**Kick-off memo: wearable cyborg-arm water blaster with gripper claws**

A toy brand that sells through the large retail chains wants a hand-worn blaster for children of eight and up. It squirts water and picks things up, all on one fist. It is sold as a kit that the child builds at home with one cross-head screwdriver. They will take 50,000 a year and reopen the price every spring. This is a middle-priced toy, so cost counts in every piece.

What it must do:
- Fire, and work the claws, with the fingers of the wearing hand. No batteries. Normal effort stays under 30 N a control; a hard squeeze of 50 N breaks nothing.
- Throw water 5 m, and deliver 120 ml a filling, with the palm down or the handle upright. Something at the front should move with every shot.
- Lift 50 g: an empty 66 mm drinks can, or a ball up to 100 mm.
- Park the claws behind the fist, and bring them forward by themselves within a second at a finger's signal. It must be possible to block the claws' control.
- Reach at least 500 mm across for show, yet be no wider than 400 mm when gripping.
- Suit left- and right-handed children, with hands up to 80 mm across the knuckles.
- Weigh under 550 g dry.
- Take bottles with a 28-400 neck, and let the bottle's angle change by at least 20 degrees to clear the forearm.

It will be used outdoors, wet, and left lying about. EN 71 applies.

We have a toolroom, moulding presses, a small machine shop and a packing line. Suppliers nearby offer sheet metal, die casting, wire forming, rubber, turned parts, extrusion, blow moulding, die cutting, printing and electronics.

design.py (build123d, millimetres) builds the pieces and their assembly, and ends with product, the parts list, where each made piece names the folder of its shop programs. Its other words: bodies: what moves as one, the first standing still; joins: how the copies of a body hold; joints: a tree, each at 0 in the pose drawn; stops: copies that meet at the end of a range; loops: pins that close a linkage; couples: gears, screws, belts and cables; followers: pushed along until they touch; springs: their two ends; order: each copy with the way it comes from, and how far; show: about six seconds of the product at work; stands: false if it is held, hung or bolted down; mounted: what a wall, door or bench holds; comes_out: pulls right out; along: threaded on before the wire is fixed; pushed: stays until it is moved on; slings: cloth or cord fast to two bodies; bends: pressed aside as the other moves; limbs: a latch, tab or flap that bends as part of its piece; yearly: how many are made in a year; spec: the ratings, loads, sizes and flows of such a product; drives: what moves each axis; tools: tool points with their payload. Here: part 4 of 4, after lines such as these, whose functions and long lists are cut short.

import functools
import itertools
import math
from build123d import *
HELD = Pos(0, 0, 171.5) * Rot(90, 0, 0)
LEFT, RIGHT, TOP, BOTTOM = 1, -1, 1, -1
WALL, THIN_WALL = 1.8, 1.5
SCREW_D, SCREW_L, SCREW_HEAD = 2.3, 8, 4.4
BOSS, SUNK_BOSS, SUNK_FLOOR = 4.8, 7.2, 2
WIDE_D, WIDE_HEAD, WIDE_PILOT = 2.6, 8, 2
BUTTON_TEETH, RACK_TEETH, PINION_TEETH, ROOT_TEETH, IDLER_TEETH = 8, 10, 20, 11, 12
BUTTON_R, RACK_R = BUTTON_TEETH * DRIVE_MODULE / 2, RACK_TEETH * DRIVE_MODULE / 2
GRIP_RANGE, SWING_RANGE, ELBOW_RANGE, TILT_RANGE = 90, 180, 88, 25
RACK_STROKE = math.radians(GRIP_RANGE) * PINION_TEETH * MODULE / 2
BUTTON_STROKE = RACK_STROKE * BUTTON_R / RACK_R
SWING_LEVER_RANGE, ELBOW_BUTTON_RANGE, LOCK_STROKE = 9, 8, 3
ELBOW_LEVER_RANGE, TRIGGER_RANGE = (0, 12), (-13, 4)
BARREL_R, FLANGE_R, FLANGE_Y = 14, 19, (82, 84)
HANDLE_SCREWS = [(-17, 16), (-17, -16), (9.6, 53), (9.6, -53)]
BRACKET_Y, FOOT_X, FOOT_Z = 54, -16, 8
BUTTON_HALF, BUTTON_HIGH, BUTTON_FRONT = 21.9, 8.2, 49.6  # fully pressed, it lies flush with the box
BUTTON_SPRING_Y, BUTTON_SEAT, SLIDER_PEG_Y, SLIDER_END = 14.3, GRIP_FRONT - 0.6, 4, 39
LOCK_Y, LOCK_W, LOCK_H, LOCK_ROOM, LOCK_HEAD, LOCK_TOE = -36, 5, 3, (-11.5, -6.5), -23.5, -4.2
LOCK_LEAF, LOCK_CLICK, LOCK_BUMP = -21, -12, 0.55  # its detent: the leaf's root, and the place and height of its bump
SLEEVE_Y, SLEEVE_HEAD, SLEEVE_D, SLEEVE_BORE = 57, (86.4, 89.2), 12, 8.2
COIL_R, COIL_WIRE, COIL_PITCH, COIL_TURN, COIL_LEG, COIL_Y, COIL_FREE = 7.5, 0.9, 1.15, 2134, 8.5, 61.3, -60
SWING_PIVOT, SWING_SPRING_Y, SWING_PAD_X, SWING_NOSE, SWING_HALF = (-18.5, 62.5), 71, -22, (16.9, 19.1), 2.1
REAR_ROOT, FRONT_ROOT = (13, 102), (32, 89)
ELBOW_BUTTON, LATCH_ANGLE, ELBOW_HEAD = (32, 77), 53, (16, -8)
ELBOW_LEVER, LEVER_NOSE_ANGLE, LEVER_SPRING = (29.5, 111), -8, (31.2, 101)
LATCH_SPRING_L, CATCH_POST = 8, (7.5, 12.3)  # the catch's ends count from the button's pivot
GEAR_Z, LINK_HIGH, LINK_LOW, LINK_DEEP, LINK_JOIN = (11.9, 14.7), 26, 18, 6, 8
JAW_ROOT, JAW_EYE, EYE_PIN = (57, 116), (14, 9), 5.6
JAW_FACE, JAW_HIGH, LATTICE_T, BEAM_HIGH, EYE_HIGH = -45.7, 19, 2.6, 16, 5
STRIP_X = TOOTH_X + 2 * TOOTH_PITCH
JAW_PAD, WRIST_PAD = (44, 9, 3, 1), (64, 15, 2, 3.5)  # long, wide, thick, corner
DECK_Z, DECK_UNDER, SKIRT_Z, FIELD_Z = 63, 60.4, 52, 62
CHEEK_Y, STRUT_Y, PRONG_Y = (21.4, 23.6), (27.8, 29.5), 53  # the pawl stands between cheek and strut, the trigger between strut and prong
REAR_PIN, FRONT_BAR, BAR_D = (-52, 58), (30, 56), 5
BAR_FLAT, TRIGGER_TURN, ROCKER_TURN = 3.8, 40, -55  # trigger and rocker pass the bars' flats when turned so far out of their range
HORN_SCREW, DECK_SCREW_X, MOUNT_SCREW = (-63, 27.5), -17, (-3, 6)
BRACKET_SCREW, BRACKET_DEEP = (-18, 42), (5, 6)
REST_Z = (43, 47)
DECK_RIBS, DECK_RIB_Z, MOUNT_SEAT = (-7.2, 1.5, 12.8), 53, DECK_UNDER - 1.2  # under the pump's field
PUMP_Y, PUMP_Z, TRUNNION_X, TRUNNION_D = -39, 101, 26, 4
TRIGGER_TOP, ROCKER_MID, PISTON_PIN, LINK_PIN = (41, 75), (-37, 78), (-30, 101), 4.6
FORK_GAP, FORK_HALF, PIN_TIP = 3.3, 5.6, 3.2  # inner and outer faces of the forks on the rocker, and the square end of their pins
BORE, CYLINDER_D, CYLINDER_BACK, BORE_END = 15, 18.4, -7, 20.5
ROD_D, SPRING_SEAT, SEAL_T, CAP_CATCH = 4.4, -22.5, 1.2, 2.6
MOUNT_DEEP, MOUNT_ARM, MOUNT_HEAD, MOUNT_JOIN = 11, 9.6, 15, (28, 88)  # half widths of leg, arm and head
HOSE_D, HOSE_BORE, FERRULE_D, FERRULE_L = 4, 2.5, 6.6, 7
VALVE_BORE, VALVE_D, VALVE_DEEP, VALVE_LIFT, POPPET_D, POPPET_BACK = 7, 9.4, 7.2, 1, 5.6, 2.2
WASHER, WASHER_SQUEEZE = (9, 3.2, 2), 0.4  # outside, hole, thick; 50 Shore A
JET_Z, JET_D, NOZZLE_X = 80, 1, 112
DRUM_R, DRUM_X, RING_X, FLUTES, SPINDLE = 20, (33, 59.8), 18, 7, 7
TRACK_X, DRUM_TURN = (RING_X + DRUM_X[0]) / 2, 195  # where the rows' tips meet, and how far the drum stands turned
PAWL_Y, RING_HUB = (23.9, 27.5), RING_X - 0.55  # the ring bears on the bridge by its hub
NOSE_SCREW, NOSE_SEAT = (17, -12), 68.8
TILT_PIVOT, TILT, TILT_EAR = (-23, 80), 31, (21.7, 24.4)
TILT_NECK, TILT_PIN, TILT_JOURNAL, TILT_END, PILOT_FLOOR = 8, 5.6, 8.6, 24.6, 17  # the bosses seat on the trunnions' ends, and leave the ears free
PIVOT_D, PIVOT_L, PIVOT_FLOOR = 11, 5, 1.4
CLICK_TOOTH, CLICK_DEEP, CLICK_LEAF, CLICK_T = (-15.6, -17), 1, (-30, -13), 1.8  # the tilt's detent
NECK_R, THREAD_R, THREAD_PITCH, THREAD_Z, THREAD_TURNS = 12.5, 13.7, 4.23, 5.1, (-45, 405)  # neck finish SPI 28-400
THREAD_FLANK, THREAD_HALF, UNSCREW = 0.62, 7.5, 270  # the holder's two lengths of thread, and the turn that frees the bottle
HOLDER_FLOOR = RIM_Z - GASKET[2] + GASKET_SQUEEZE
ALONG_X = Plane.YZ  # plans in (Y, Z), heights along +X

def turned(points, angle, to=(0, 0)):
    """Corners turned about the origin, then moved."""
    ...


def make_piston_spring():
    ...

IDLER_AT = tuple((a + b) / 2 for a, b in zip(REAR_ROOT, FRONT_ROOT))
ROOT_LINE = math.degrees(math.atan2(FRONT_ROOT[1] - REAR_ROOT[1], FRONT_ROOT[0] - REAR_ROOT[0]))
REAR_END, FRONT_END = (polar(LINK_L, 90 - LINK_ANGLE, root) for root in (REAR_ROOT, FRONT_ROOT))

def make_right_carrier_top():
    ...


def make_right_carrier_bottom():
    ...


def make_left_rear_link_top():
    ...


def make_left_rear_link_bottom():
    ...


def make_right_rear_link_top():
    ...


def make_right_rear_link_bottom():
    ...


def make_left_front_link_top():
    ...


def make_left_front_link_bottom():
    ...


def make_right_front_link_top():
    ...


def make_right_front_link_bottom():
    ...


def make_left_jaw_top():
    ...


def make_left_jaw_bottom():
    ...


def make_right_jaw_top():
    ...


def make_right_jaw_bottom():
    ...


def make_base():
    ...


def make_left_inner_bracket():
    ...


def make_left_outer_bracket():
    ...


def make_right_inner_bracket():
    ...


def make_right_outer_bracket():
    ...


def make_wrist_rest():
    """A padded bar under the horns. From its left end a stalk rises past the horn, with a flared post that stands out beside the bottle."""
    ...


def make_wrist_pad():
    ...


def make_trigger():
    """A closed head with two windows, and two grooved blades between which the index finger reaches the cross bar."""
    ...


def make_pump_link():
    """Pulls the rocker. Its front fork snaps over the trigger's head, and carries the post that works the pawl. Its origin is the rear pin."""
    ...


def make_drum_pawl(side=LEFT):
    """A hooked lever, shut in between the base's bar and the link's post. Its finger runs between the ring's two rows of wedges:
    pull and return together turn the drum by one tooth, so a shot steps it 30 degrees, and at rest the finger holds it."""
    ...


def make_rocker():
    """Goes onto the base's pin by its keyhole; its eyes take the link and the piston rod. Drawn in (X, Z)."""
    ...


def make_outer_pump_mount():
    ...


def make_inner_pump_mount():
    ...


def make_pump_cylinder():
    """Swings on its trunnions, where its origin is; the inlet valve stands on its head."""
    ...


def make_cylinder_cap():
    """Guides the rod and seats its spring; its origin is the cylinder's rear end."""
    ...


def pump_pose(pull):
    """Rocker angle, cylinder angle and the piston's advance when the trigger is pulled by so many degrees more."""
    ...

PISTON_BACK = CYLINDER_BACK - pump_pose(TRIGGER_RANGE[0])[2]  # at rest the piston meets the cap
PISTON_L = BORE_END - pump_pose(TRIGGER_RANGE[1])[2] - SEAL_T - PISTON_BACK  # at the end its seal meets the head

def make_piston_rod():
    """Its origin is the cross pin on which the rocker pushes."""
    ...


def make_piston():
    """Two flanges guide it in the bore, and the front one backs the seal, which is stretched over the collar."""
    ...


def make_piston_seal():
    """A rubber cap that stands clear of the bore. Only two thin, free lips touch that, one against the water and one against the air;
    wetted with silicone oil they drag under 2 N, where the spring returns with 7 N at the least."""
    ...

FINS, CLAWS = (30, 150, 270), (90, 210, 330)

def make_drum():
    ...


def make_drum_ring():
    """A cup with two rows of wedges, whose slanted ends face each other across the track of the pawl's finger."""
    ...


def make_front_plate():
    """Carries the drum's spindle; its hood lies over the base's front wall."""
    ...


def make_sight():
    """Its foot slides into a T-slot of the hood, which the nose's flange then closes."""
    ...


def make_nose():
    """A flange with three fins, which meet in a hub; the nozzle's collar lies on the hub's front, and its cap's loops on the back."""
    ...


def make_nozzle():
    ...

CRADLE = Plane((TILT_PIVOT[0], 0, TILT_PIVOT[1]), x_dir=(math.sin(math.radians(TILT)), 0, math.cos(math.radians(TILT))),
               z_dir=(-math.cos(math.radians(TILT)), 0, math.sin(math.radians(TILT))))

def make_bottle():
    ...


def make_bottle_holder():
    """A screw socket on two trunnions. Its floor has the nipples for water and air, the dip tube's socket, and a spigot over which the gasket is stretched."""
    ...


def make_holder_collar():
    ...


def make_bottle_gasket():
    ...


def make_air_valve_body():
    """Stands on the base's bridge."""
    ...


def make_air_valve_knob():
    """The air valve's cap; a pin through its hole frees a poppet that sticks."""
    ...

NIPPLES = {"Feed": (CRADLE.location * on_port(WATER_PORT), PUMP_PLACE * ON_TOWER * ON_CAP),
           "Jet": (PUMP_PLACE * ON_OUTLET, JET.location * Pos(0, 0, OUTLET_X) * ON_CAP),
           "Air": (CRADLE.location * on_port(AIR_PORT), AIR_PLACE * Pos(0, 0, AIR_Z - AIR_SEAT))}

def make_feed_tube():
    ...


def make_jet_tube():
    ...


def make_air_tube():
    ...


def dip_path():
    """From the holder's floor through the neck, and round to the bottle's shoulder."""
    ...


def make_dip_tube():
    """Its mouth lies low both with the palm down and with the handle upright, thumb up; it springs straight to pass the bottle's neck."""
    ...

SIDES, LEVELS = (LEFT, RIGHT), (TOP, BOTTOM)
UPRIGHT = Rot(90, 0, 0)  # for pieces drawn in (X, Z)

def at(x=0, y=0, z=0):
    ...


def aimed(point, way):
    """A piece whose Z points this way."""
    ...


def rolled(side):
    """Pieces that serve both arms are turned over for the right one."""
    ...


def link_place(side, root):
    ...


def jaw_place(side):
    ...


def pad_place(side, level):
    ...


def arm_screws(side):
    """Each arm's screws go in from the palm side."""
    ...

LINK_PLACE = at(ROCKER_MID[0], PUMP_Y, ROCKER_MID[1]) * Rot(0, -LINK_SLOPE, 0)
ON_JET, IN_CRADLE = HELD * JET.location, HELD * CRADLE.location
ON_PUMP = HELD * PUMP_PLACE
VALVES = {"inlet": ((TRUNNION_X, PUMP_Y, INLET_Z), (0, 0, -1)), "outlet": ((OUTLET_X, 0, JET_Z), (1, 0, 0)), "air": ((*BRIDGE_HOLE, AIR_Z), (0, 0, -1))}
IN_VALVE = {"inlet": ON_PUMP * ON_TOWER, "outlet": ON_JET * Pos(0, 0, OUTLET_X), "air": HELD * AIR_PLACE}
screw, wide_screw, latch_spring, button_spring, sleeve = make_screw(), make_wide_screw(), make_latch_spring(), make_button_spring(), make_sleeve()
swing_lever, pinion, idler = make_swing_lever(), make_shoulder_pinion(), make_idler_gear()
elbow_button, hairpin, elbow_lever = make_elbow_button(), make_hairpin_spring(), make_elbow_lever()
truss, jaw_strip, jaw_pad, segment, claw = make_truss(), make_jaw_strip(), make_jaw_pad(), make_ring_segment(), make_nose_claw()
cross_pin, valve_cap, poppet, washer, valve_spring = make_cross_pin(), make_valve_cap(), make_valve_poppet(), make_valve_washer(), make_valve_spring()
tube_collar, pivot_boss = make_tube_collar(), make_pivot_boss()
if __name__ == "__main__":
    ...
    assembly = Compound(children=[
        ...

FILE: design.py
        HELD * make_right_carrier_top(),  # Right carrier top-1
        HELD * make_right_carrier_bottom(),  # Right carrier bottom-1
        *[rolled(side) * Pos(*REAR_ROOT) * pinion for side in SIDES],  # Shoulder pinion
        *[at(IDLER_AT[0], side * IDLER_AT[1], z) * Rot(0, 0, side * ROOT_LINE) * idler for side in SIDES for z in (GEAR_Z[0], -GEAR_Z[1])],  # Idler gear
        *[rolled(side) * Pos(*ELBOW_BUTTON) * elbow_button for side in SIDES],  # Elbow button
        *[rolled(side) * hairpin for side in SIDES],  # Hairpin spring
        *[rolled(side) * Pos(*ELBOW_LEVER) * elbow_lever for side in SIDES],  # Elbow lever
        link_place(LEFT, REAR_ROOT) * make_left_rear_link_top(),  # Left rear link top-1
        link_place(LEFT, REAR_ROOT) * make_left_rear_link_bottom(),  # Left rear link bottom-1
        link_place(RIGHT, REAR_ROOT) * make_right_rear_link_top(),  # Right rear link top-1
        link_place(RIGHT, REAR_ROOT) * make_right_rear_link_bottom(),  # Right rear link bottom-1
        link_place(LEFT, FRONT_ROOT) * make_left_front_link_top(),  # Left front link top-1
        link_place(LEFT, FRONT_ROOT) * make_left_front_link_bottom(),  # Left front link bottom-1

        link_place(RIGHT, FRONT_ROOT) * make_right_front_link_top(),  # Right front link top-1
        link_place(RIGHT, FRONT_ROOT) * make_right_front_link_bottom(),  # Right front link bottom-1
        *[rolled(side) * Pos(*REAR_END) * truss for side in SIDES],  # Truss
        jaw_place(LEFT) * make_left_jaw_top(),  # Left jaw top-1
        jaw_place(LEFT) * make_left_jaw_bottom(),  # Left jaw bottom-1
        jaw_place(RIGHT) * make_right_jaw_top(),  # Right jaw top-1
        jaw_place(RIGHT) * make_right_jaw_bottom(),  # Right jaw bottom-1
        *[rolled(side) * Pos(JAW_ROOT[0] + STRIP_X, JAW_ROOT[1]) * Rot(0, 90 - 90 * side * level, 0) * jaw_strip for side in SIDES for level in LEVELS],  # Jaw strip
        *[pad_place(side, level) * jaw_pad for side in SIDES for level in LEVELS],  # Jaw pad
        HELD * make_base(),  # Base-1
        at(y=BRACKET_Y) * UPRIGHT * make_left_inner_bracket(),  # Left inner bracket-1
        at(y=BRACKET_Y) * UPRIGHT * make_left_outer_bracket(),  # Left outer bracket-1
        at(y=-BRACKET_Y) * UPRIGHT * make_right_inner_bracket(),  # Right inner bracket-1
        at(y=-BRACKET_Y) * UPRIGHT * make_right_outer_bracket(),  # Right outer bracket-1
        HELD * make_wrist_rest(),  # Wrist rest-1
        at(HORN_SCREW[0], 0, REST_Z[0] - WRIST_PAD[2]) * Rot(0, 0, 90) * make_wrist_pad(),  # Wrist pad-1
        at(y=PUMP_Y) * make_trigger(),  # Trigger-1
        LINK_PLACE * make_pump_link(),  # Pump link-1
        HELD * make_drum_pawl(),  # Drum pawl-1
        at(y=PUMP_Y) * UPRIGHT * make_rocker(),  # Rocker-1
        LINK_PLACE * Pos(0, -FORK_HALF) * Rot(-90, 0, 0) * cross_pin,  # Cross pin-1
        at(PISTON_PIN[0], PUMP_Y + FORK_HALF, PISTON_PIN[1]) * Rot(90, 0, 0) * cross_pin,  # Cross pin-2
        at(y=PUMP_Y) * UPRIGHT * make_outer_pump_mount(),  # Outer pump mount-1
        at(y=PUMP_Y) * UPRIGHT * make_inner_pump_mount(),  # Inner pump mount-1
        ON_PUMP * make_pump_cylinder(),  # Pump cylinder-1
        at(CYLINDER_BACK, PUMP_Y, PUMP_Z) * ALONG_X.location * make_cylinder_cap(),  # Cylinder cap-1
        at(PISTON_PIN[0], PUMP_Y, PUMP_Z) * make_piston_rod(),  # Piston rod-1
        at(PISTON_BACK, PUMP_Y, PUMP_Z) * ALONG_X.location * make_piston(),  # Piston-1
        aimed((PISTON_BACK + PISTON_L, PUMP_Y, PUMP_Z), (1, 0, 0)) * make_piston_seal(),  # Piston seal-1
        aimed((SPRING_SEAT, PUMP_Y, PUMP_Z), (1, 0, 0)) * make_piston_spring(),  # Piston spring-1
        IN_VALVE["inlet"] * valve_cap,  # Inlet valve cap-1
        IN_VALVE["outlet"] * valve_cap,  # Outlet valve cap-1
        IN_VALVE["air"] * make_air_valve_knob(),  # Air valve knob-1
        IN_VALVE["air"] * make_air_valve_body(),  # Air valve body-1
        *[place * poppet for place in IN_VALVE.values()],  # Valve poppet
        *[place * Pos(0, 0, -WASHER[2]) * washer for place in IN_VALVE.values()],  # Valve washer
        *[place * Pos(0, 0, POPPET_BACK) * valve_spring for place in IN_VALVE.values()],  # Valve spring
        ON_JET * Rot(0, 0, DRUM_TURN) * make_drum(),  # Drum-1
        ON_JET * Rot(0, 0, DRUM_TURN) * make_drum_ring(),  # Drum ring-1
        ON_JET * make_front_plate(),  # Front plate-1
        ON_JET * make_sight(),  # Sight-1
        ON_JET * make_nose(),  # Nose-1
        *[ON_JET * Rot(0, 0, angle) * segment for angle in CLAWS],  # Ring segment
        *[ON_JET * Rot(0, 0, angle) * claw for angle in CLAWS],  # Nose claw
        ON_JET * make_nozzle(),  # Nozzle-1
        IN_CRADLE * make_bottle_holder(),  # Bottle holder-1
        IN_CRADLE * make_holder_collar(),  # Holder collar-1
        IN_CRADLE * Pos(0, 0, HOLDER_FLOOR) * make_bottle_gasket(),  # Bottle gasket-1
        *[aimed((TILT_PIVOT[0], side * TILT_END, TILT_PIVOT[1]), (0, side, 0)) * pivot_boss for side in SIDES],  # Pivot boss
        IN_CRADLE * make_bottle(),  # Bottle-1
        IN_CRADLE * make_dip_tube(),  # Dip tube-1
        HELD * make_feed_tube(),  # Feed tube-1
        HELD * make_jet_tube(),  # Jet tube-1
        HELD * make_air_tube(),  # Air tube-1
        *[HELD * place * tube_collar for ends in NIPPLES.values() for place in ends],  # Tube collar
        *[aimed((x, y, -SUNK_FLOOR), (0, 0, -1)) * screw for x, y in HANDLE_SCREWS],  # Screw
        *[place * screw for side in SIDES for place in arm_screws(side)],  # Screw
        *[aimed((BRACKET_SCREW[0], side * (BRACKET_Y + 2 + SUNK_FLOOR), BRACKET_SCREW[1]), (0, side, 0)) * screw for side in SIDES],  # Screw
        *[at(DECK_SCREW_X, side * BRACKET_Y, DECK_UNDER + SUNK_FLOOR) * screw for side in SIDES],  # Screw
        *[aimed((FOOT_X, side * BRACKET_Y, FOOT_Z - SUNK_FLOOR), (0, 0, -1)) * screw for side in SIDES],  # Screw
        aimed((MOUNT_JOIN[0], PUMP_Y - SUNK_FLOOR, MOUNT_JOIN[1]), (0, -1, 0)) * screw,  # Screw
        *[aimed((MOUNT_SCREW[0], PUMP_Y + side * MOUNT_SCREW[1], MOUNT_SEAT), (0, 0, -1)) * screw for side in SIDES],  # Screw
        *[ON_JET * Pos(side * NOSE_SCREW[0], NOSE_SCREW[1], NOSE_SEAT) * screw for side in SIDES],  # Screw
        *[at(HORN_SCREW[0], side * HORN_SCREW[1], DECK_Z) * wide_screw for side in SIDES],  # Wide screw
        *[aimed((TILT_PIVOT[0], side * (TILT_END + PIVOT_FLOOR), TILT_PIVOT[1]), (0, side, 0)) * wide_screw for side in SIDES],  # Wide screw
    ])


# ---- The product

def spot(x, y, z):
    """A place on the toy as it is held."""
    return [round(v, 3) for v in at(x, y, z).position]


def way(x, y, z):
    return [round(x, 5), round(-z, 5), round(y, 5)]


def made(name, finish, material="ABS", **more):
    return {name: {"folder": name.lower().replace(" ", "_"), "material": material, "finish": finish, **more}}


def one(*names):
    return [f"{name}-1" for name in names]


def screws(*numbers):
    return [f"Screw-{n}" for n in numbers]


def collars(*numbers):
    return [f"Tube collar-{n}" for n in numbers]


def put(copies, direction, travel=40, **more):
    return {"put": copies if isinstance(copies, list) else [copies], "from": way(*direction), "travel": travel, **more}


def slid_on(collar, line):
    return {"put": collars(collar), "along": f"{line} tube-1"}


def group(name, first, *steps):
    return {"group": name, "steps": [{"put": [first]}, *steps]}


def hinge(name, on, moves, where, axis, span=None, **more):
    return {"name": name, "type": "hinge", "on": on, "moves": moves, "at": spot(*where), "axis": way(*axis), **({"range": list(span)} if span else {}), **more}


def slide(name, on, moves, where, axis, span, **more):
    return {**hinge(name, on, moves, where, axis, span, **more), "type": "slide"}


def spring(copy, first, a, second, b):
    return {"copy": copy, "from": [first, spot(*a)], "to": [second, spot(*b)]}


def stop(joint, value, *between):
    return {"joint": joint, "at": value, "between": list(between)}


def both(joint, value):
    return {f"{side} {joint}": value for side in ("left", "right")}


FOLDED = both("elbow", 0)  # swing and grip are used with folded elbows; an unfolded carrier bars its rack
CLICK_RANGE = math.degrees(math.asin(1.15 * CLICK_DEEP / (CHEEK_Y[0] - 1.8)))  # the collar's tooth bends the leaf so far, from notch to notch
LOCK_LEAF_RANGE = math.degrees(math.asin(LOCK_BUMP / (LOCK_CLICK - LOCK_LEAF)))
UP, DOWN, AHEAD, BEHIND = (0, 0, 1), (0, 0, -1), (1, 0, 0), (-1, 0, 0)
ORANGE, RED, BLACK, WHITE, BLUE, CLEAR_BLUE = "#ffa812 plastic", "#e3262b plastic", "#232428 plastic", "#f3f3f3 plastic", "#1c4394 plastic", "#3c9be0 clear plastic"
ACETAL, RUBBER, WIRE, STAINLESS = "acetal (POM)", "rubber EPDM", "stainless spring steel 301", "stainless steel 304"


def arm(side):
    """Bodies, joints and order of one arm."""
    s, S, n = ("left", "Left", 1) if side == LEFT else ("right", "Right", 2)
    pair = lambda name: one(f"{S} {name} top", f"{S} {name} bottom")
    first, (top, bottom) = 5 + 7 * (n - 1), (2 * n - 1, 2 * n)
    here, turn, outward = lambda p, z=0: (p[0], side * p[1], z), (0, 0, side), (0, side, 0)
    latch = [f"Elbow lever-{n}", f"{S} shoulder top-1"] if side == LEFT else [f"Elbow button-{n}", f"{S} carrier top-1"]
    leg = turned([(COIL_R, COIL_LEG)], COIL_TURN)[0]
    return {
        "bodies": {f"{s} rack": one(f"{S} rack"), f"{s} swing lever": [f"Swing lever-{n}"],
                   f"{s} shoulder": [*pair("shoulder"), f"Sleeve-{n}", *screws(first, first + 1)],
                   f"{s} elbow button": [f"Elbow button-{n}"], f"{s} carrier": [*pair("carrier"), f"Hairpin spring-{n}", *screws(first + 2, first + 3)],
                   f"{s} elbow lever": [f"Elbow lever-{n}"],
                   f"{s} rear links": [*pair("rear link"), f"Shoulder pinion-{n}", *screws(first + 4)],
                   f"{s} front links": [*pair("front link"), *screws(first + 5)],
                   f"{s} top idler": [f"Idler gear-{top}"], f"{s} bottom idler": [f"Idler gear-{bottom}"],
                   f"{s} claw": [f"Truss-{n}", *pair("jaw"), *(f"Jaw {kind}-{k}" for kind in ("strip", "pad") for k in (top, bottom)), *screws(first + 6)]},
        "joins": [[f"Jaw pad-{k}", half, "glue"] for k, half in zip((top, bottom), pair("jaw"))],  # the pads are self-adhesive
        "joints": [slide(f"{s} rack", "frame", f"{s} rack", (0, side * SLEEVE_HEAD[0], 0), outward, (0, RACK_STROKE)),
                   hinge(f"{s} swing lever", "frame", f"{s} swing lever", here(SWING_PIVOT), (0, 0, -side), (0, SWING_LEVER_RANGE)),
                   # The lever holds the arm at both ends; its range is given for the front notch, and the rear one is deeper
                   hinge(f"{s} swing", "frame", f"{s} shoulder", (0, side * FLANGE_Y[0], 0), (0, -1, 0), (0, SWING_RANGE),
                         after={f"{s} swing lever": SWING_LEVER_RANGE, **FOLDED}, holds_by=[f"Swing lever-{n}", f"{S} shoulder top-1"]),
                   hinge(f"{s} elbow button", f"{s} shoulder", f"{s} elbow button", here(ELBOW_BUTTON), turn, (0, ELBOW_BUTTON_RANGE)),
                   hinge(f"{s} elbow", f"{s} shoulder", f"{s} carrier", here(REAR_ROOT), turn, (0, ELBOW_RANGE),
                         after={f"{s} elbow button": ELBOW_BUTTON_RANGE}, holds_by=latch),
                   hinge(f"{s} elbow lever", f"{s} carrier", f"{s} elbow lever", here(ELBOW_LEVER), turn, ELBOW_LEVER_RANGE),
                   hinge(f"{s} grip", f"{s} shoulder", f"{s} rear links", here(REAR_ROOT), (0, 0, -side), (0, GRIP_RANGE)),
                   hinge(f"{s} front root", f"{s} carrier", f"{s} front links", here(FRONT_ROOT), (0, 0, -side)),
                   hinge(f"{s} wrist", f"{s} rear links", f"{s} claw", here(REAR_END), turn),
                   *(hinge(f"{s} {where} idler", f"{s} carrier", f"{s} {where} idler", here(IDLER_AT, z), (0, 0, -side))
                     for where, z in (("top", GEAR_Z[0]), ("bottom", -GEAR_Z[0])))],
        "loops": [{"between": [f"{s} front links", f"{s} claw"], "at": spot(*here(FRONT_END)), "axis": way(*UP)}],
        "couples": [{"follows": f"{s} rack", "drive": "centre gear", "ratio": math.radians(RACK_R),
                     "between": one(f"{S} rack", "Centre gear")},
                    {"follows": f"{s} grip", "drive": f"{s} rack", "ratio": GRIP_RANGE / RACK_STROKE, "between": [f"Shoulder pinion-{n}", f"{S} rack-1"]},
                    *({"follows": f"{s} {where} idler", "drive": f"{s} front root", "ratio": -ROOT_TEETH / IDLER_TEETH,
                       "between": [f"Idler gear-{k}", f"{S} front link {where}-1"]} for where, k in (("top", top), ("bottom", bottom)))],
        # The lever follows the shoulder only as the arm unfolds; a finger must lift it out of its square notch before the arm folds
        "followers": [{"joint": f"{s} elbow lever", "between": [f"Elbow lever-{n}", f"{S} shoulder top-1"], "toward": -1}],
        "stops": [*(stop(f"{s} swing", end, f"Sleeve-{n}", "Handle bottom-1") for end in (0, SWING_RANGE)),
                  *(stop(f"{s} elbow", end, f"{S} carrier top-1", f"{S} shoulder top-1") for end in (0, ELBOW_RANGE)),
                  stop(f"{s} swing lever", 0, f"Swing lever-{n}", f"{S} shoulder top-1"),
                  stop(f"{s} swing lever", SWING_LEVER_RANGE, f"Swing lever-{n}", "Handle top-1"),
                  *(stop(f"{s} elbow button", end, f"Elbow button-{n}", f"{S} shoulder top-1") for end in (0, ELBOW_BUTTON_RANGE)),
                  *(stop(f"{s} elbow lever", end, f"Elbow lever-{n}", f"{S} {name} top-1") for end, name in zip(ELBOW_LEVER_RANGE, ("shoulder", "carrier")))],
        "bends": [[f"Hairpin spring-{n}", f"Elbow button-{n}"]],
        "springs": [spring(f"Button spring-{n}", "frame", (BUTTON_SEAT, side * BUTTON_SPRING_Y, 0), "button", (BUTTON_FRONT - WALL, side * BUTTON_SPRING_Y, 0)),
                    spring(f"Latch spring-{n}", f"{s} swing lever", here((SWING_PAD_X, SWING_SPRING_Y)), "frame", here((-BARREL_R, SWING_SPRING_Y))),
                    spring(f"Latch spring-{n + 2}", f"{s} elbow lever", here(LEVER_SPRING), f"{s} carrier",
                           here((LEVER_SPRING[0] + LATCH_SPRING_L, LEVER_SPRING[1]))),
                    spring(f"{S} swing spring-1", "frame", (COIL_R, side * COIL_Y, -COIL_LEG), f"{s} shoulder",
                           (leg[0], side * (COIL_Y + COIL_PITCH * COIL_TURN / 360), leg[1]))],
        "rack": [group(f"{s} drive", f"Sleeve-{n}", put(f"{S} swing spring-1", (0, -side, 0), 20), put(f"{S} rack-1", (0, -side, 0), 60))],
        "order": [put(f"{S} shoulder bottom-1", DOWN, 30), put([f"Shoulder pinion-{n}", f"Elbow button-{n}"], UP, 30), put(f"{S} shoulder top-1", UP, 30),
                  put(screws(first, first + 1), DOWN, 20),
                  put(f"{S} carrier bottom-1", DOWN, 30), put(f"Hairpin spring-{n}", UP, 20),
                  {"put": [f"Elbow lever-{n}"], "path": [way(2, 0, 0), way(0, 0, 20)]},
                  put(f"Latch spring-{n + 2}", UP, 20), put(f"{S} carrier top-1", UP, 30), put(screws(first + 2, first + 3), DOWN, 20),
                  put(f"Idler gear-{bottom}", DOWN, 20), put(one(f"{S} rear link bottom", f"{S} front link bottom"), DOWN, 30),
                  put([f"Truss-{n}", f"Idler gear-{top}"], UP, 30),
                  put(one(f"{S} rear link top", f"{S} front link top"), UP, 30), put(screws(first + 4, first + 5), DOWN, 30),
                  *(group(f"{s} jaw {where}", f"{S} jaw {where}-1", put(f"Jaw pad-{k}", (0, -side, 0), 15)) for where, k in (("bottom", bottom), ("top", top))),
                  put(f"@{s} jaw bottom", DOWN, 30), put(f"Jaw strip-{bottom}", UP, 30), put(f"Jaw strip-{top}", UP, 30), put(f"@{s} jaw top", UP, 30),
                  put(screws(first + 6), DOWN, 30)],
    }


def valve(name, k, on, chamber, cap, last=None):
    """Bodies, joints and order of one check valve."""
    where, flow = VALVES[name]
    along, against = lambda z: tuple(p + z * f for p, f in zip(where, flow)), tuple(-f for f in flow)
    return {
        "bodies": {f"{name} poppet": [f"Valve poppet-{k}"]},
        "joins": [[cap, chamber, "snap"]],
        "joints": [slide(f"{name} valve", on, f"{name} poppet", where, flow, (0, VALVE_LIFT), holds_by="load")],
        "stops": [stop(f"{name} valve", 0, f"Valve poppet-{k}", f"Valve washer-{k}"), stop(f"{name} valve", VALVE_LIFT, f"Valve poppet-{k}", chamber)],
        "springs": [spring(f"Valve spring-{k}", f"{name} poppet", along(POPPET_BACK), on, along(VALVE_DEEP))],
        "order": [put(copy, against, 40) for copy in (f"Valve spring-{k}", f"Valve poppet-{k}", f"Valve washer-{k}", last or cap)],
    }


left, right = arm(LEFT), arm(RIGHT)
inlet = valve("inlet", 1, "cylinder", "Pump cylinder-1", "Inlet valve cap-1")
outlet = valve("outlet", 2, "frame", "Nozzle-1", "Outlet valve cap-1", "@outlet cap")
air = valve("air", 3, "frame", "Air valve body-1", "Air valve knob-1")
every = lambda word: [entry for part in (left, right, inlet, outlet, air) for entry in part.get(word, [])]
bottle_axis, under_bottle = tuple(CRADLE.z_dir), tuple(-CRADLE.z_dir)
in_cradle = lambda x, y, z: tuple(CRADLE.from_local_coords((x, y, z)))
on_pump = lambda p: (p[0], PUMP_Y, p[1])
on_pawl = lambda p: (p[0], -sum(PAWL_Y) / 2, p[1])
keyed = lambda pin, angle: {"at": spot(*on_pump(pin)), "axis": way(0, 1, 0), "angle": angle}
suck = lambda lift: {"inlet valve": lift, "air valve": lift}
FIRE = {"trigger": TRIGGER_RANGE[1], **suck(0), "outlet valve": VALVE_LIFT}
FILL = {"trigger": TRIGGER_RANGE[0], **suck(VALVE_LIFT), "outlet valve": 0}
HANDED = {"shoulder": BLACK, "carrier": BLACK, "rear link": WHITE, "front link": WHITE, "jaw": ORANGE}
IN_ABS = {
    BLACK: ["Handle top", "Button slider", "Elbow lever"],
    RED: ["Handle bottom", "Sleeve", "Trigger", "Rocker", "Cylinder cap", "Piston rod", "Piston", "Valve poppet", "Air valve knob",
          "Drum ring"],
    ORANGE: ["Grip button", "Swing lever", "Pump link", "Drum", "Sight", "Nose claw", "Holder collar"],
    WHITE: ["Thumb lock", "Elbow button", "Truss", "Left inner bracket", "Left outer bracket", "Right inner bracket", "Right outer bracket", "Wrist rest",
            "Outer pump mount", "Inner pump mount", "Tube collar", "Front plate", "Ring segment", "Nozzle", "Bottle holder", "Pivot boss"],
    BLUE: ["Left rack", "Right rack", "Jaw strip", "Base", "Nose"],
}
PIECES = [
    *(made(name, finish) for finish, names in IN_ABS.items() for name in names),
    *(made(f"{side} {name} {level}", finish) for name, finish in HANDED.items() for side in ("Left", "Right") for level in ("top", "bottom")),
    *(made(name, WHITE, ACETAL) for name in ("Centre gear", "Shoulder pinion", "Idler gear", "Cross pin", "Drum pawl")),
    made("Hairpin spring", WHITE, ACETAL, flexible=True),
    *(made(name, CLEAR_BLUE, "PP") for name in ("Pump cylinder", "Air valve body")),
    made("Inlet valve cap", WHITE, folder="valve_cap"), made("Outlet valve cap", RED, folder="valve_cap"), made("Bottle", "clear", "PET"),
    *(made(name, "red rubber", RUBBER) for name in ("Valve washer", "Piston seal", "Bottle gasket")),
    *(made(name, "#3a3b3e foam", "foam") for name in ("Jaw pad", "Wrist pad")),
    *(made(name, "stainless steel", STAINLESS) for name in ("Button spring", "Latch spring", "Piston spring", "Valve spring")),
    *(made(name, "stainless steel", WIRE) for name in ("Left swing spring", "Right swing spring")),
    *({name: {"bought": f"silicone tube 4 x 2.5, {length} long", "material": "silicone", "finish": "#3f86d8 rubber", "tube": HOSE_D}}
      for name, length in (("Feed tube", 130), ("Jet tube", 100), ("Air tube", 70))),
    {"Dip tube": {"bought": "curved LDPE dip tube 4 x 2.5, 49 long", "material": "LDPE", "finish": "clear", "flexible": True, "tube": HOSE_D}},
    {"Screw": {"bought": f"TAPPING {SCREW_D}x{SCREW_L}"}},
    {"Wide screw": {"bought": "washer-head tapping screw 2.6 x 8", "material": "steel", "finish": "zinc steel",
                    "threads": [{"male": True, "d": WIDE_D, "pitch": -1.17, "from": [0, 0, 0], "to": [0, 0, -SCREW_L]}]}},
]

product = {
    "name": "Cyborg water blaster toy with gripper claws",
    "yearly": 50000,
    "pieces": {name: entry for piece in PIECES for name, entry in piece.items()},
    "bodies": {"frame": one("Handle bottom"), "button": one("Grip button", "Button slider"), "centre gear": one("Centre gear"), "thumb lock": one("Thumb lock"),
               "trigger": one("Trigger"), "pump link": one("Pump link", "Cross pin"), "pawl": one("Drum pawl"), "rocker": one("Rocker"),
               "piston": [*one("Piston rod", "Piston", "Piston seal"), "Cross pin-2"],
               "cylinder": [*one("Pump cylinder", "Cylinder cap", "Inlet valve cap", "Valve washer", "Feed tube", "Jet tube"), *collars(2, 3)],
               "drum": one("Drum", "Drum ring"),
               "holder": [*one("Bottle holder", "Holder collar", "Bottle gasket", "Dip tube", "Pivot boss"), "Pivot boss-2", "Wide screw-3", "Wide screw-4",
                          *collars(1, 5)], "bottle": one("Bottle"),
               **{name: copies for part in (left, right, inlet, outlet, air) for name, copies in part["bodies"].items()}},
    "joins": [*every("joins"),
              *([*one(a, b), "press"] for a, b in (("Feed tube", "Bottle holder"), ("Feed tube", "Inlet valve cap"), ("Jet tube", "Pump cylinder"),
                                                   ("Jet tube", "Outlet valve cap"), ("Air tube", "Bottle holder"), ("Air tube", "Air valve body"),
                                                   ("Bottle gasket", "Bottle holder"), ("Dip tube", "Bottle holder"))),
              *([collar, f"{name} tube-1", "press"] for k, name in enumerate(NIPPLES) for collar in collars(2 * k + 1, 2 * k + 2)),
              *([*one(a, b), "snap"] for a, b in (("Button slider", "Grip button"), ("Pump link", "Trigger"),
                                                  ("Piston", "Piston rod"), ("Piston seal", "Piston"), ("Cylinder cap", "Pump cylinder"),
                                                  ("Air valve body", "Base"), ("Holder collar", "Bottle holder"))),
              *([f"{name}-{k}", "Nose-1", "snap"] for name in ("Ring segment", "Nose claw") for k in (1, 2, 3)),
              ["Cross pin-1", "Pump link-1", "snap"], ["Cross pin-2", "Piston rod-1", "snap"],
              [*one("Wrist pad", "Wrist rest"), "glue"]],  # self-adhesive
    "joints": [slide("button", "frame", "button", (BUTTON_FRONT, 0, 0), BEHIND, (0, BUTTON_STROKE), after=FOLDED),
               hinge("centre gear", "frame", "centre gear", (0, 0, 0), UP),
               slide("thumb lock", "frame", "thumb lock", (LOCK_ROOM[0], LOCK_Y, 0), AHEAD, (0, LOCK_STROKE), after={"lock leaf": LOCK_LEAF_RANGE},
                     holds_by=one("Thumb lock", "Handle bottom")),
               hinge("trigger", "frame", "trigger", on_pump(FRONT_BAR), (0, 1, 0), TRIGGER_RANGE, holds_by="posed"),
               hinge("link pin", "trigger", "pump link", on_pump(TRIGGER_TOP), (0, 1, 0)),
               hinge("rocker", "frame", "rocker", on_pump(REAR_PIN), (0, 1, 0), [pump_pose(end)[0] for end in TRIGGER_RANGE]),
               hinge("cylinder", "frame", "cylinder", (TRUNNION_X, PUMP_Y, PUMP_Z), (0, 1, 0)),
               slide("piston", "cylinder", "piston", (PISTON_BACK, PUMP_Y, PUMP_Z), AHEAD, [pump_pose(end)[2] for end in TRIGGER_RANGE]),
               hinge("pawl", "frame", "pawl", on_pawl(FRONT_BAR), (0, 1, 0)),
               hinge("drum", "frame", "drum", (DRUM_X[0], 0, JET_Z), AHEAD),
               hinge("tilt", "frame", "holder", (TILT_PIVOT[0], 0, TILT_PIVOT[1]), (0, 1, 0), (0, TILT_RANGE), after={"tilt leaf": CLICK_RANGE},
                     holds_by=one("Holder collar", "Base")),
               {**hinge("bottle", "holder", "bottle", in_cradle(0, 0, 0), bottle_axis, (0, UNSCREW), holds_by=one("Bottle gasket", "Bottle")),
                "type": "screw", "pitch": THREAD_PITCH, "comes_out": True},
               *every("joints")],
    "limbs": [{"name": "tilt leaf", "of": "Base-1", "box": [[CLICK_LEAF[0] - 1, -3.5, SKIRT_Z - 1], [CLICK_LEAF[1] + 1, CHEEK_Y[0] - 1, DECK_UNDER]],
               "at": spot(TILT_PIVOT[0], CHEEK_Y[0], SKIRT_Z + CLICK_T / 2), "axis": way(*AHEAD), "range": [0, CLICK_RANGE]},
              {"name": "lock leaf", "of": "Thumb lock-1", "box": [[LOCK_LEAF, LOCK_W / 2 - 1.6, -LOCK_H], [LOCK_CLICK + 1.5, LOCK_W, LOCK_H]],
               "at": spot(LOCK_LEAF, LOCK_Y + LOCK_W / 2 - 0.6, 0), "axis": way(*DOWN), "range": [0, LOCK_LEAF_RANGE]}],
    "loops": [*({"between": [body, "rocker"], "at": spot(*on_pump(pin)), "axis": way(0, 1, 0)} for body, pin in (("pump link", ROCKER_MID), ("piston", PISTON_PIN))),
              {"between": ["pawl", "pump link"], "type": "slot", "at": spot(*on_pawl(TRIGGER_TOP)), "axis": way(0, 1, 0), "along": way(*UP)}, *every("loops")],
    "couples": [{"follows": "centre gear", "drive": "button", "ratio": math.degrees(1 / BUTTON_R),
                 "between": one("Centre gear", "Button slider")}, *every("couples")],
    "followers": [{"joint": "drum", "between": one("Drum ring", "Drum pawl"), "pushed": True}, *every("followers")],
    "stops": [stop("button", 0, *one("Button slider", "Handle top")), stop("button", BUTTON_STROKE, *one("Grip button", "Handle bottom")),
              stop("trigger", TRIGGER_RANGE[0], *one("Piston", "Cylinder cap")),
              stop("trigger", TRIGGER_RANGE[1], *one("Piston seal", "Pump cylinder")), stop("tilt", 0, *one("Bottle holder", "Base")),
              stop("bottle", 0, *one("Bottle", "Bottle gasket")),
              *(stop("thumb lock", end, *one("Thumb lock", "Handle bottom")) for end in (0, LOCK_STROKE)), *every("stops")],
    "bends": every("bends"),
    # The tubes are soft hoses with slack: they bend as holder and cylinder move, and carry nothing
    "slings": [["Feed tube-1", "holder", "cylinder"], ["Jet tube-1", "cylinder", "frame"], ["Air tube-1", "holder", "frame"]],
    "springs": [spring("Piston spring-1", "piston", (SPRING_SEAT, PUMP_Y, PUMP_Z), "cylinder", (CYLINDER_BACK - WALL, PUMP_Y, PUMP_Z)), *every("springs")],
    "order": [
        {"put": one("Handle bottom")}, *right["rack"], put("@right drive", UP, 30), *left["rack"], put("@left drive", UP, 30),
        put(one("Centre gear", "Thumb lock"), UP, 20),
        put("Button slider-1", UP, 20),
        *(step for k in (1, 2) for step in (group(f"lever {k}", f"Swing lever-{k}", put(f"Latch spring-{k}", AHEAD, 12)), put(f"@lever {k}", UP, 20))),
        put("Handle top-1", UP, 30), put(screws(1, 2, 3, 4), DOWN, 25),
        # The thumb lock is set while the button is snapped onto the slider
        group("button", "Grip button-1", put(["Button spring-1", "Button spring-2"], BEHIND, 40)), put("@button", AHEAD, 45),
        *left["order"], *right["order"],
        *(group(f"{s.lower()} bracket", f"{s} inner bracket-1", put(f"{s} outer bracket-1", (0, side, 0), 15), put(screws(k), (0, side, 0), 15))
          for s, side, k in (("Left", LEFT, 19), ("Right", RIGHT, 20))),
        group("wrist rest", "Wrist rest-1", put("Wrist pad-1", DOWN, 10)),
        # Each tube gets its collars, and goes onto its hidden nipple on the bench; its free end is then threaded to a nipple that lies in the open
        *(group(f"{name} line", f"{name} tube-1", *(slid_on(k, name) for k in ends)) for name, ends in (("Feed", [1]), ("Jet", [3, 4]), ("Air", [5, 6]))),
        group("holder", "Bottle holder-1", put("Holder collar-1", under_bottle, 25), put("Bottle gasket-1", bottle_axis, 25), put("Dip tube-1", bottle_axis, 25),
              put("@Feed line", under_bottle, 25), put("@Air line", under_bottle, 25)),
        group("inlet valve", "Pump cylinder-1", *inlet["order"]),
        group("air valve", "Air valve knob-1", *(put(copy, DOWN, 30) for copy in ("Valve washer-3", "Valve poppet-3", "Valve spring-3", "Air valve body-1"))),
        group("outlet cap", "Outlet valve cap-1", put("@Jet line", BEHIND, 15)),
        group("nose", "Nose-1", put("Nozzle-1", AHEAD, 20), *outlet["order"]),
        group("piston", "Piston rod-1", put("Piston spring-1", AHEAD, 40), put("Cylinder cap-1", AHEAD, 30), put("Piston-1", AHEAD, 15),
              put("Piston seal-1", AHEAD, 10)),
        group("cylinder", "@inlet valve", put("@piston", BEHIND, 35)),
        group("pump", "Inner pump mount-1", put("@cylinder", (0, -1, 0), 25), put("Pump link-1", (0, -1, 0), 25), put("Outer pump mount-1", (0, -1, 0), 20),
              put(screws(25), (0, -1, 0), 20)),
        group("drum", "Drum-1", put("Drum ring-1", BEHIND, 15)),
        # The pawl goes in with the barrel, its finger between the ring's teeth
        group("barrel", "Front plate-1", put("@drum", BEHIND, 50), put("Sight-1", AHEAD, 12), put("Drum pawl-1", (0, -1, 0), 10)),
        group("blaster", "Base-1", put("Trigger-1", AHEAD, 60, turn=keyed(FRONT_BAR, TRIGGER_TURN)),
              put(["@left bracket"], DOWN, 25), put(["@right bracket"], DOWN, 25), put(screws(21, 22), UP, 15),
              put("@wrist rest", DOWN, 50), put(["Wide screw-1", "Wide screw-2"], UP, 15), put("@holder", UP, 50),
              *(put(copy, (0, side, 0), 15) for k, side in zip((1, 2), SIDES) for copy in (f"Pivot boss-{k}", f"Wide screw-{k + 2}")), put("@air valve", UP, 20),
              put("@barrel", UP, 55), put("@pump", UP, 50), slid_on(2, "Feed"), put(screws(26, 27), DOWN, 15),
              put("@nose", AHEAD, 15), put(screws(28, 29), AHEAD, 40),
              put([f"Ring segment-{k}" for k in (1, 2, 3)], AHEAD, 45), put([f"Nose claw-{k}" for k in (1, 2, 3)], AHEAD, 25),
              put("Rocker-1", BEHIND, 30, turn=keyed(REAR_PIN, ROCKER_TURN)), put("Cross pin-1", (0, -1, 0), 15), put("Cross pin-2", (0, 1, 0), 15)),
        put("@blaster", UP, 80), put(screws(23, 24), DOWN, 35),
        put("Bottle-1", bottle_axis, 25, lead=THREAD_PITCH, at=spot(*in_cradle(0, 0, 0)))],
    "show": [{"move": {**FOLDED, **move}, "seconds": seconds, "steady": "trigger" in move} for move, seconds in (
        (FIRE, 0.2), (FILL, 0.7), (FIRE, 1), (FILL, 0.7), ({**suck(0), "button": BUTTON_STROKE}, 0.8), ({"button": 0}, 0.6),
        (both("swing lever", SWING_LEVER_RANGE), 0.2), (both("swing", SWING_RANGE), 0.9), (both("swing", 0), 0.6),
        ({**both("swing lever", 0), **both("elbow button", ELBOW_BUTTON_RANGE)}, 0.2), (both("elbow", ELBOW_RANGE), 0.9))],
    "drives": [],  # hand and springs move everything
    "tools": [{"on": f"{side} jaw top-1", "at": spot(JAW_ROOT[0] + 42, sign * (JAW_ROOT[1] + JAW_FACE), 0), "payload_kg": 0.05}
              for side, sign in (("Left", LEFT), ("Right", RIGHT))],
    "stands": False,
    "mounted": one("Handle bottom", "Handle top"),  # nothing is bolted down: the fist holds the handle
    "spec": {
        "grams": 400,
        "use": "toy, outdoor, wet",
        "work": [{"drive": "button", "by": "finger", "out": "left grip", "travel": GRIP_RANGE, "newtons": 60},
                 {"drive": "trigger", "by": "finger", "out": "piston", "travel": 12, "newtons": 12}],
        # Estimates: a child's full squeeze on each control, and what it raises behind a blocked nozzle
        "loads": [{"joint": "trigger", "newtons": 50}, {"joint": "button", "newtons": 50}, {"in": "Pump cylinder-1", "bar": 3}],
        "flows": [{"of": "water", "bar": 0.7, "in": spot(*in_cradle(*dip_path() @ 0.95)), "out": spot(NOZZLE_X - 0.5, 0, JET_Z), "bore": 0.9,
                   "open": {"inlet valve": VALVE_LIFT, "outlet valve": VALVE_LIFT}, "shut": {"inlet valve": 0, "outlet valve": 0}}],
    },
}
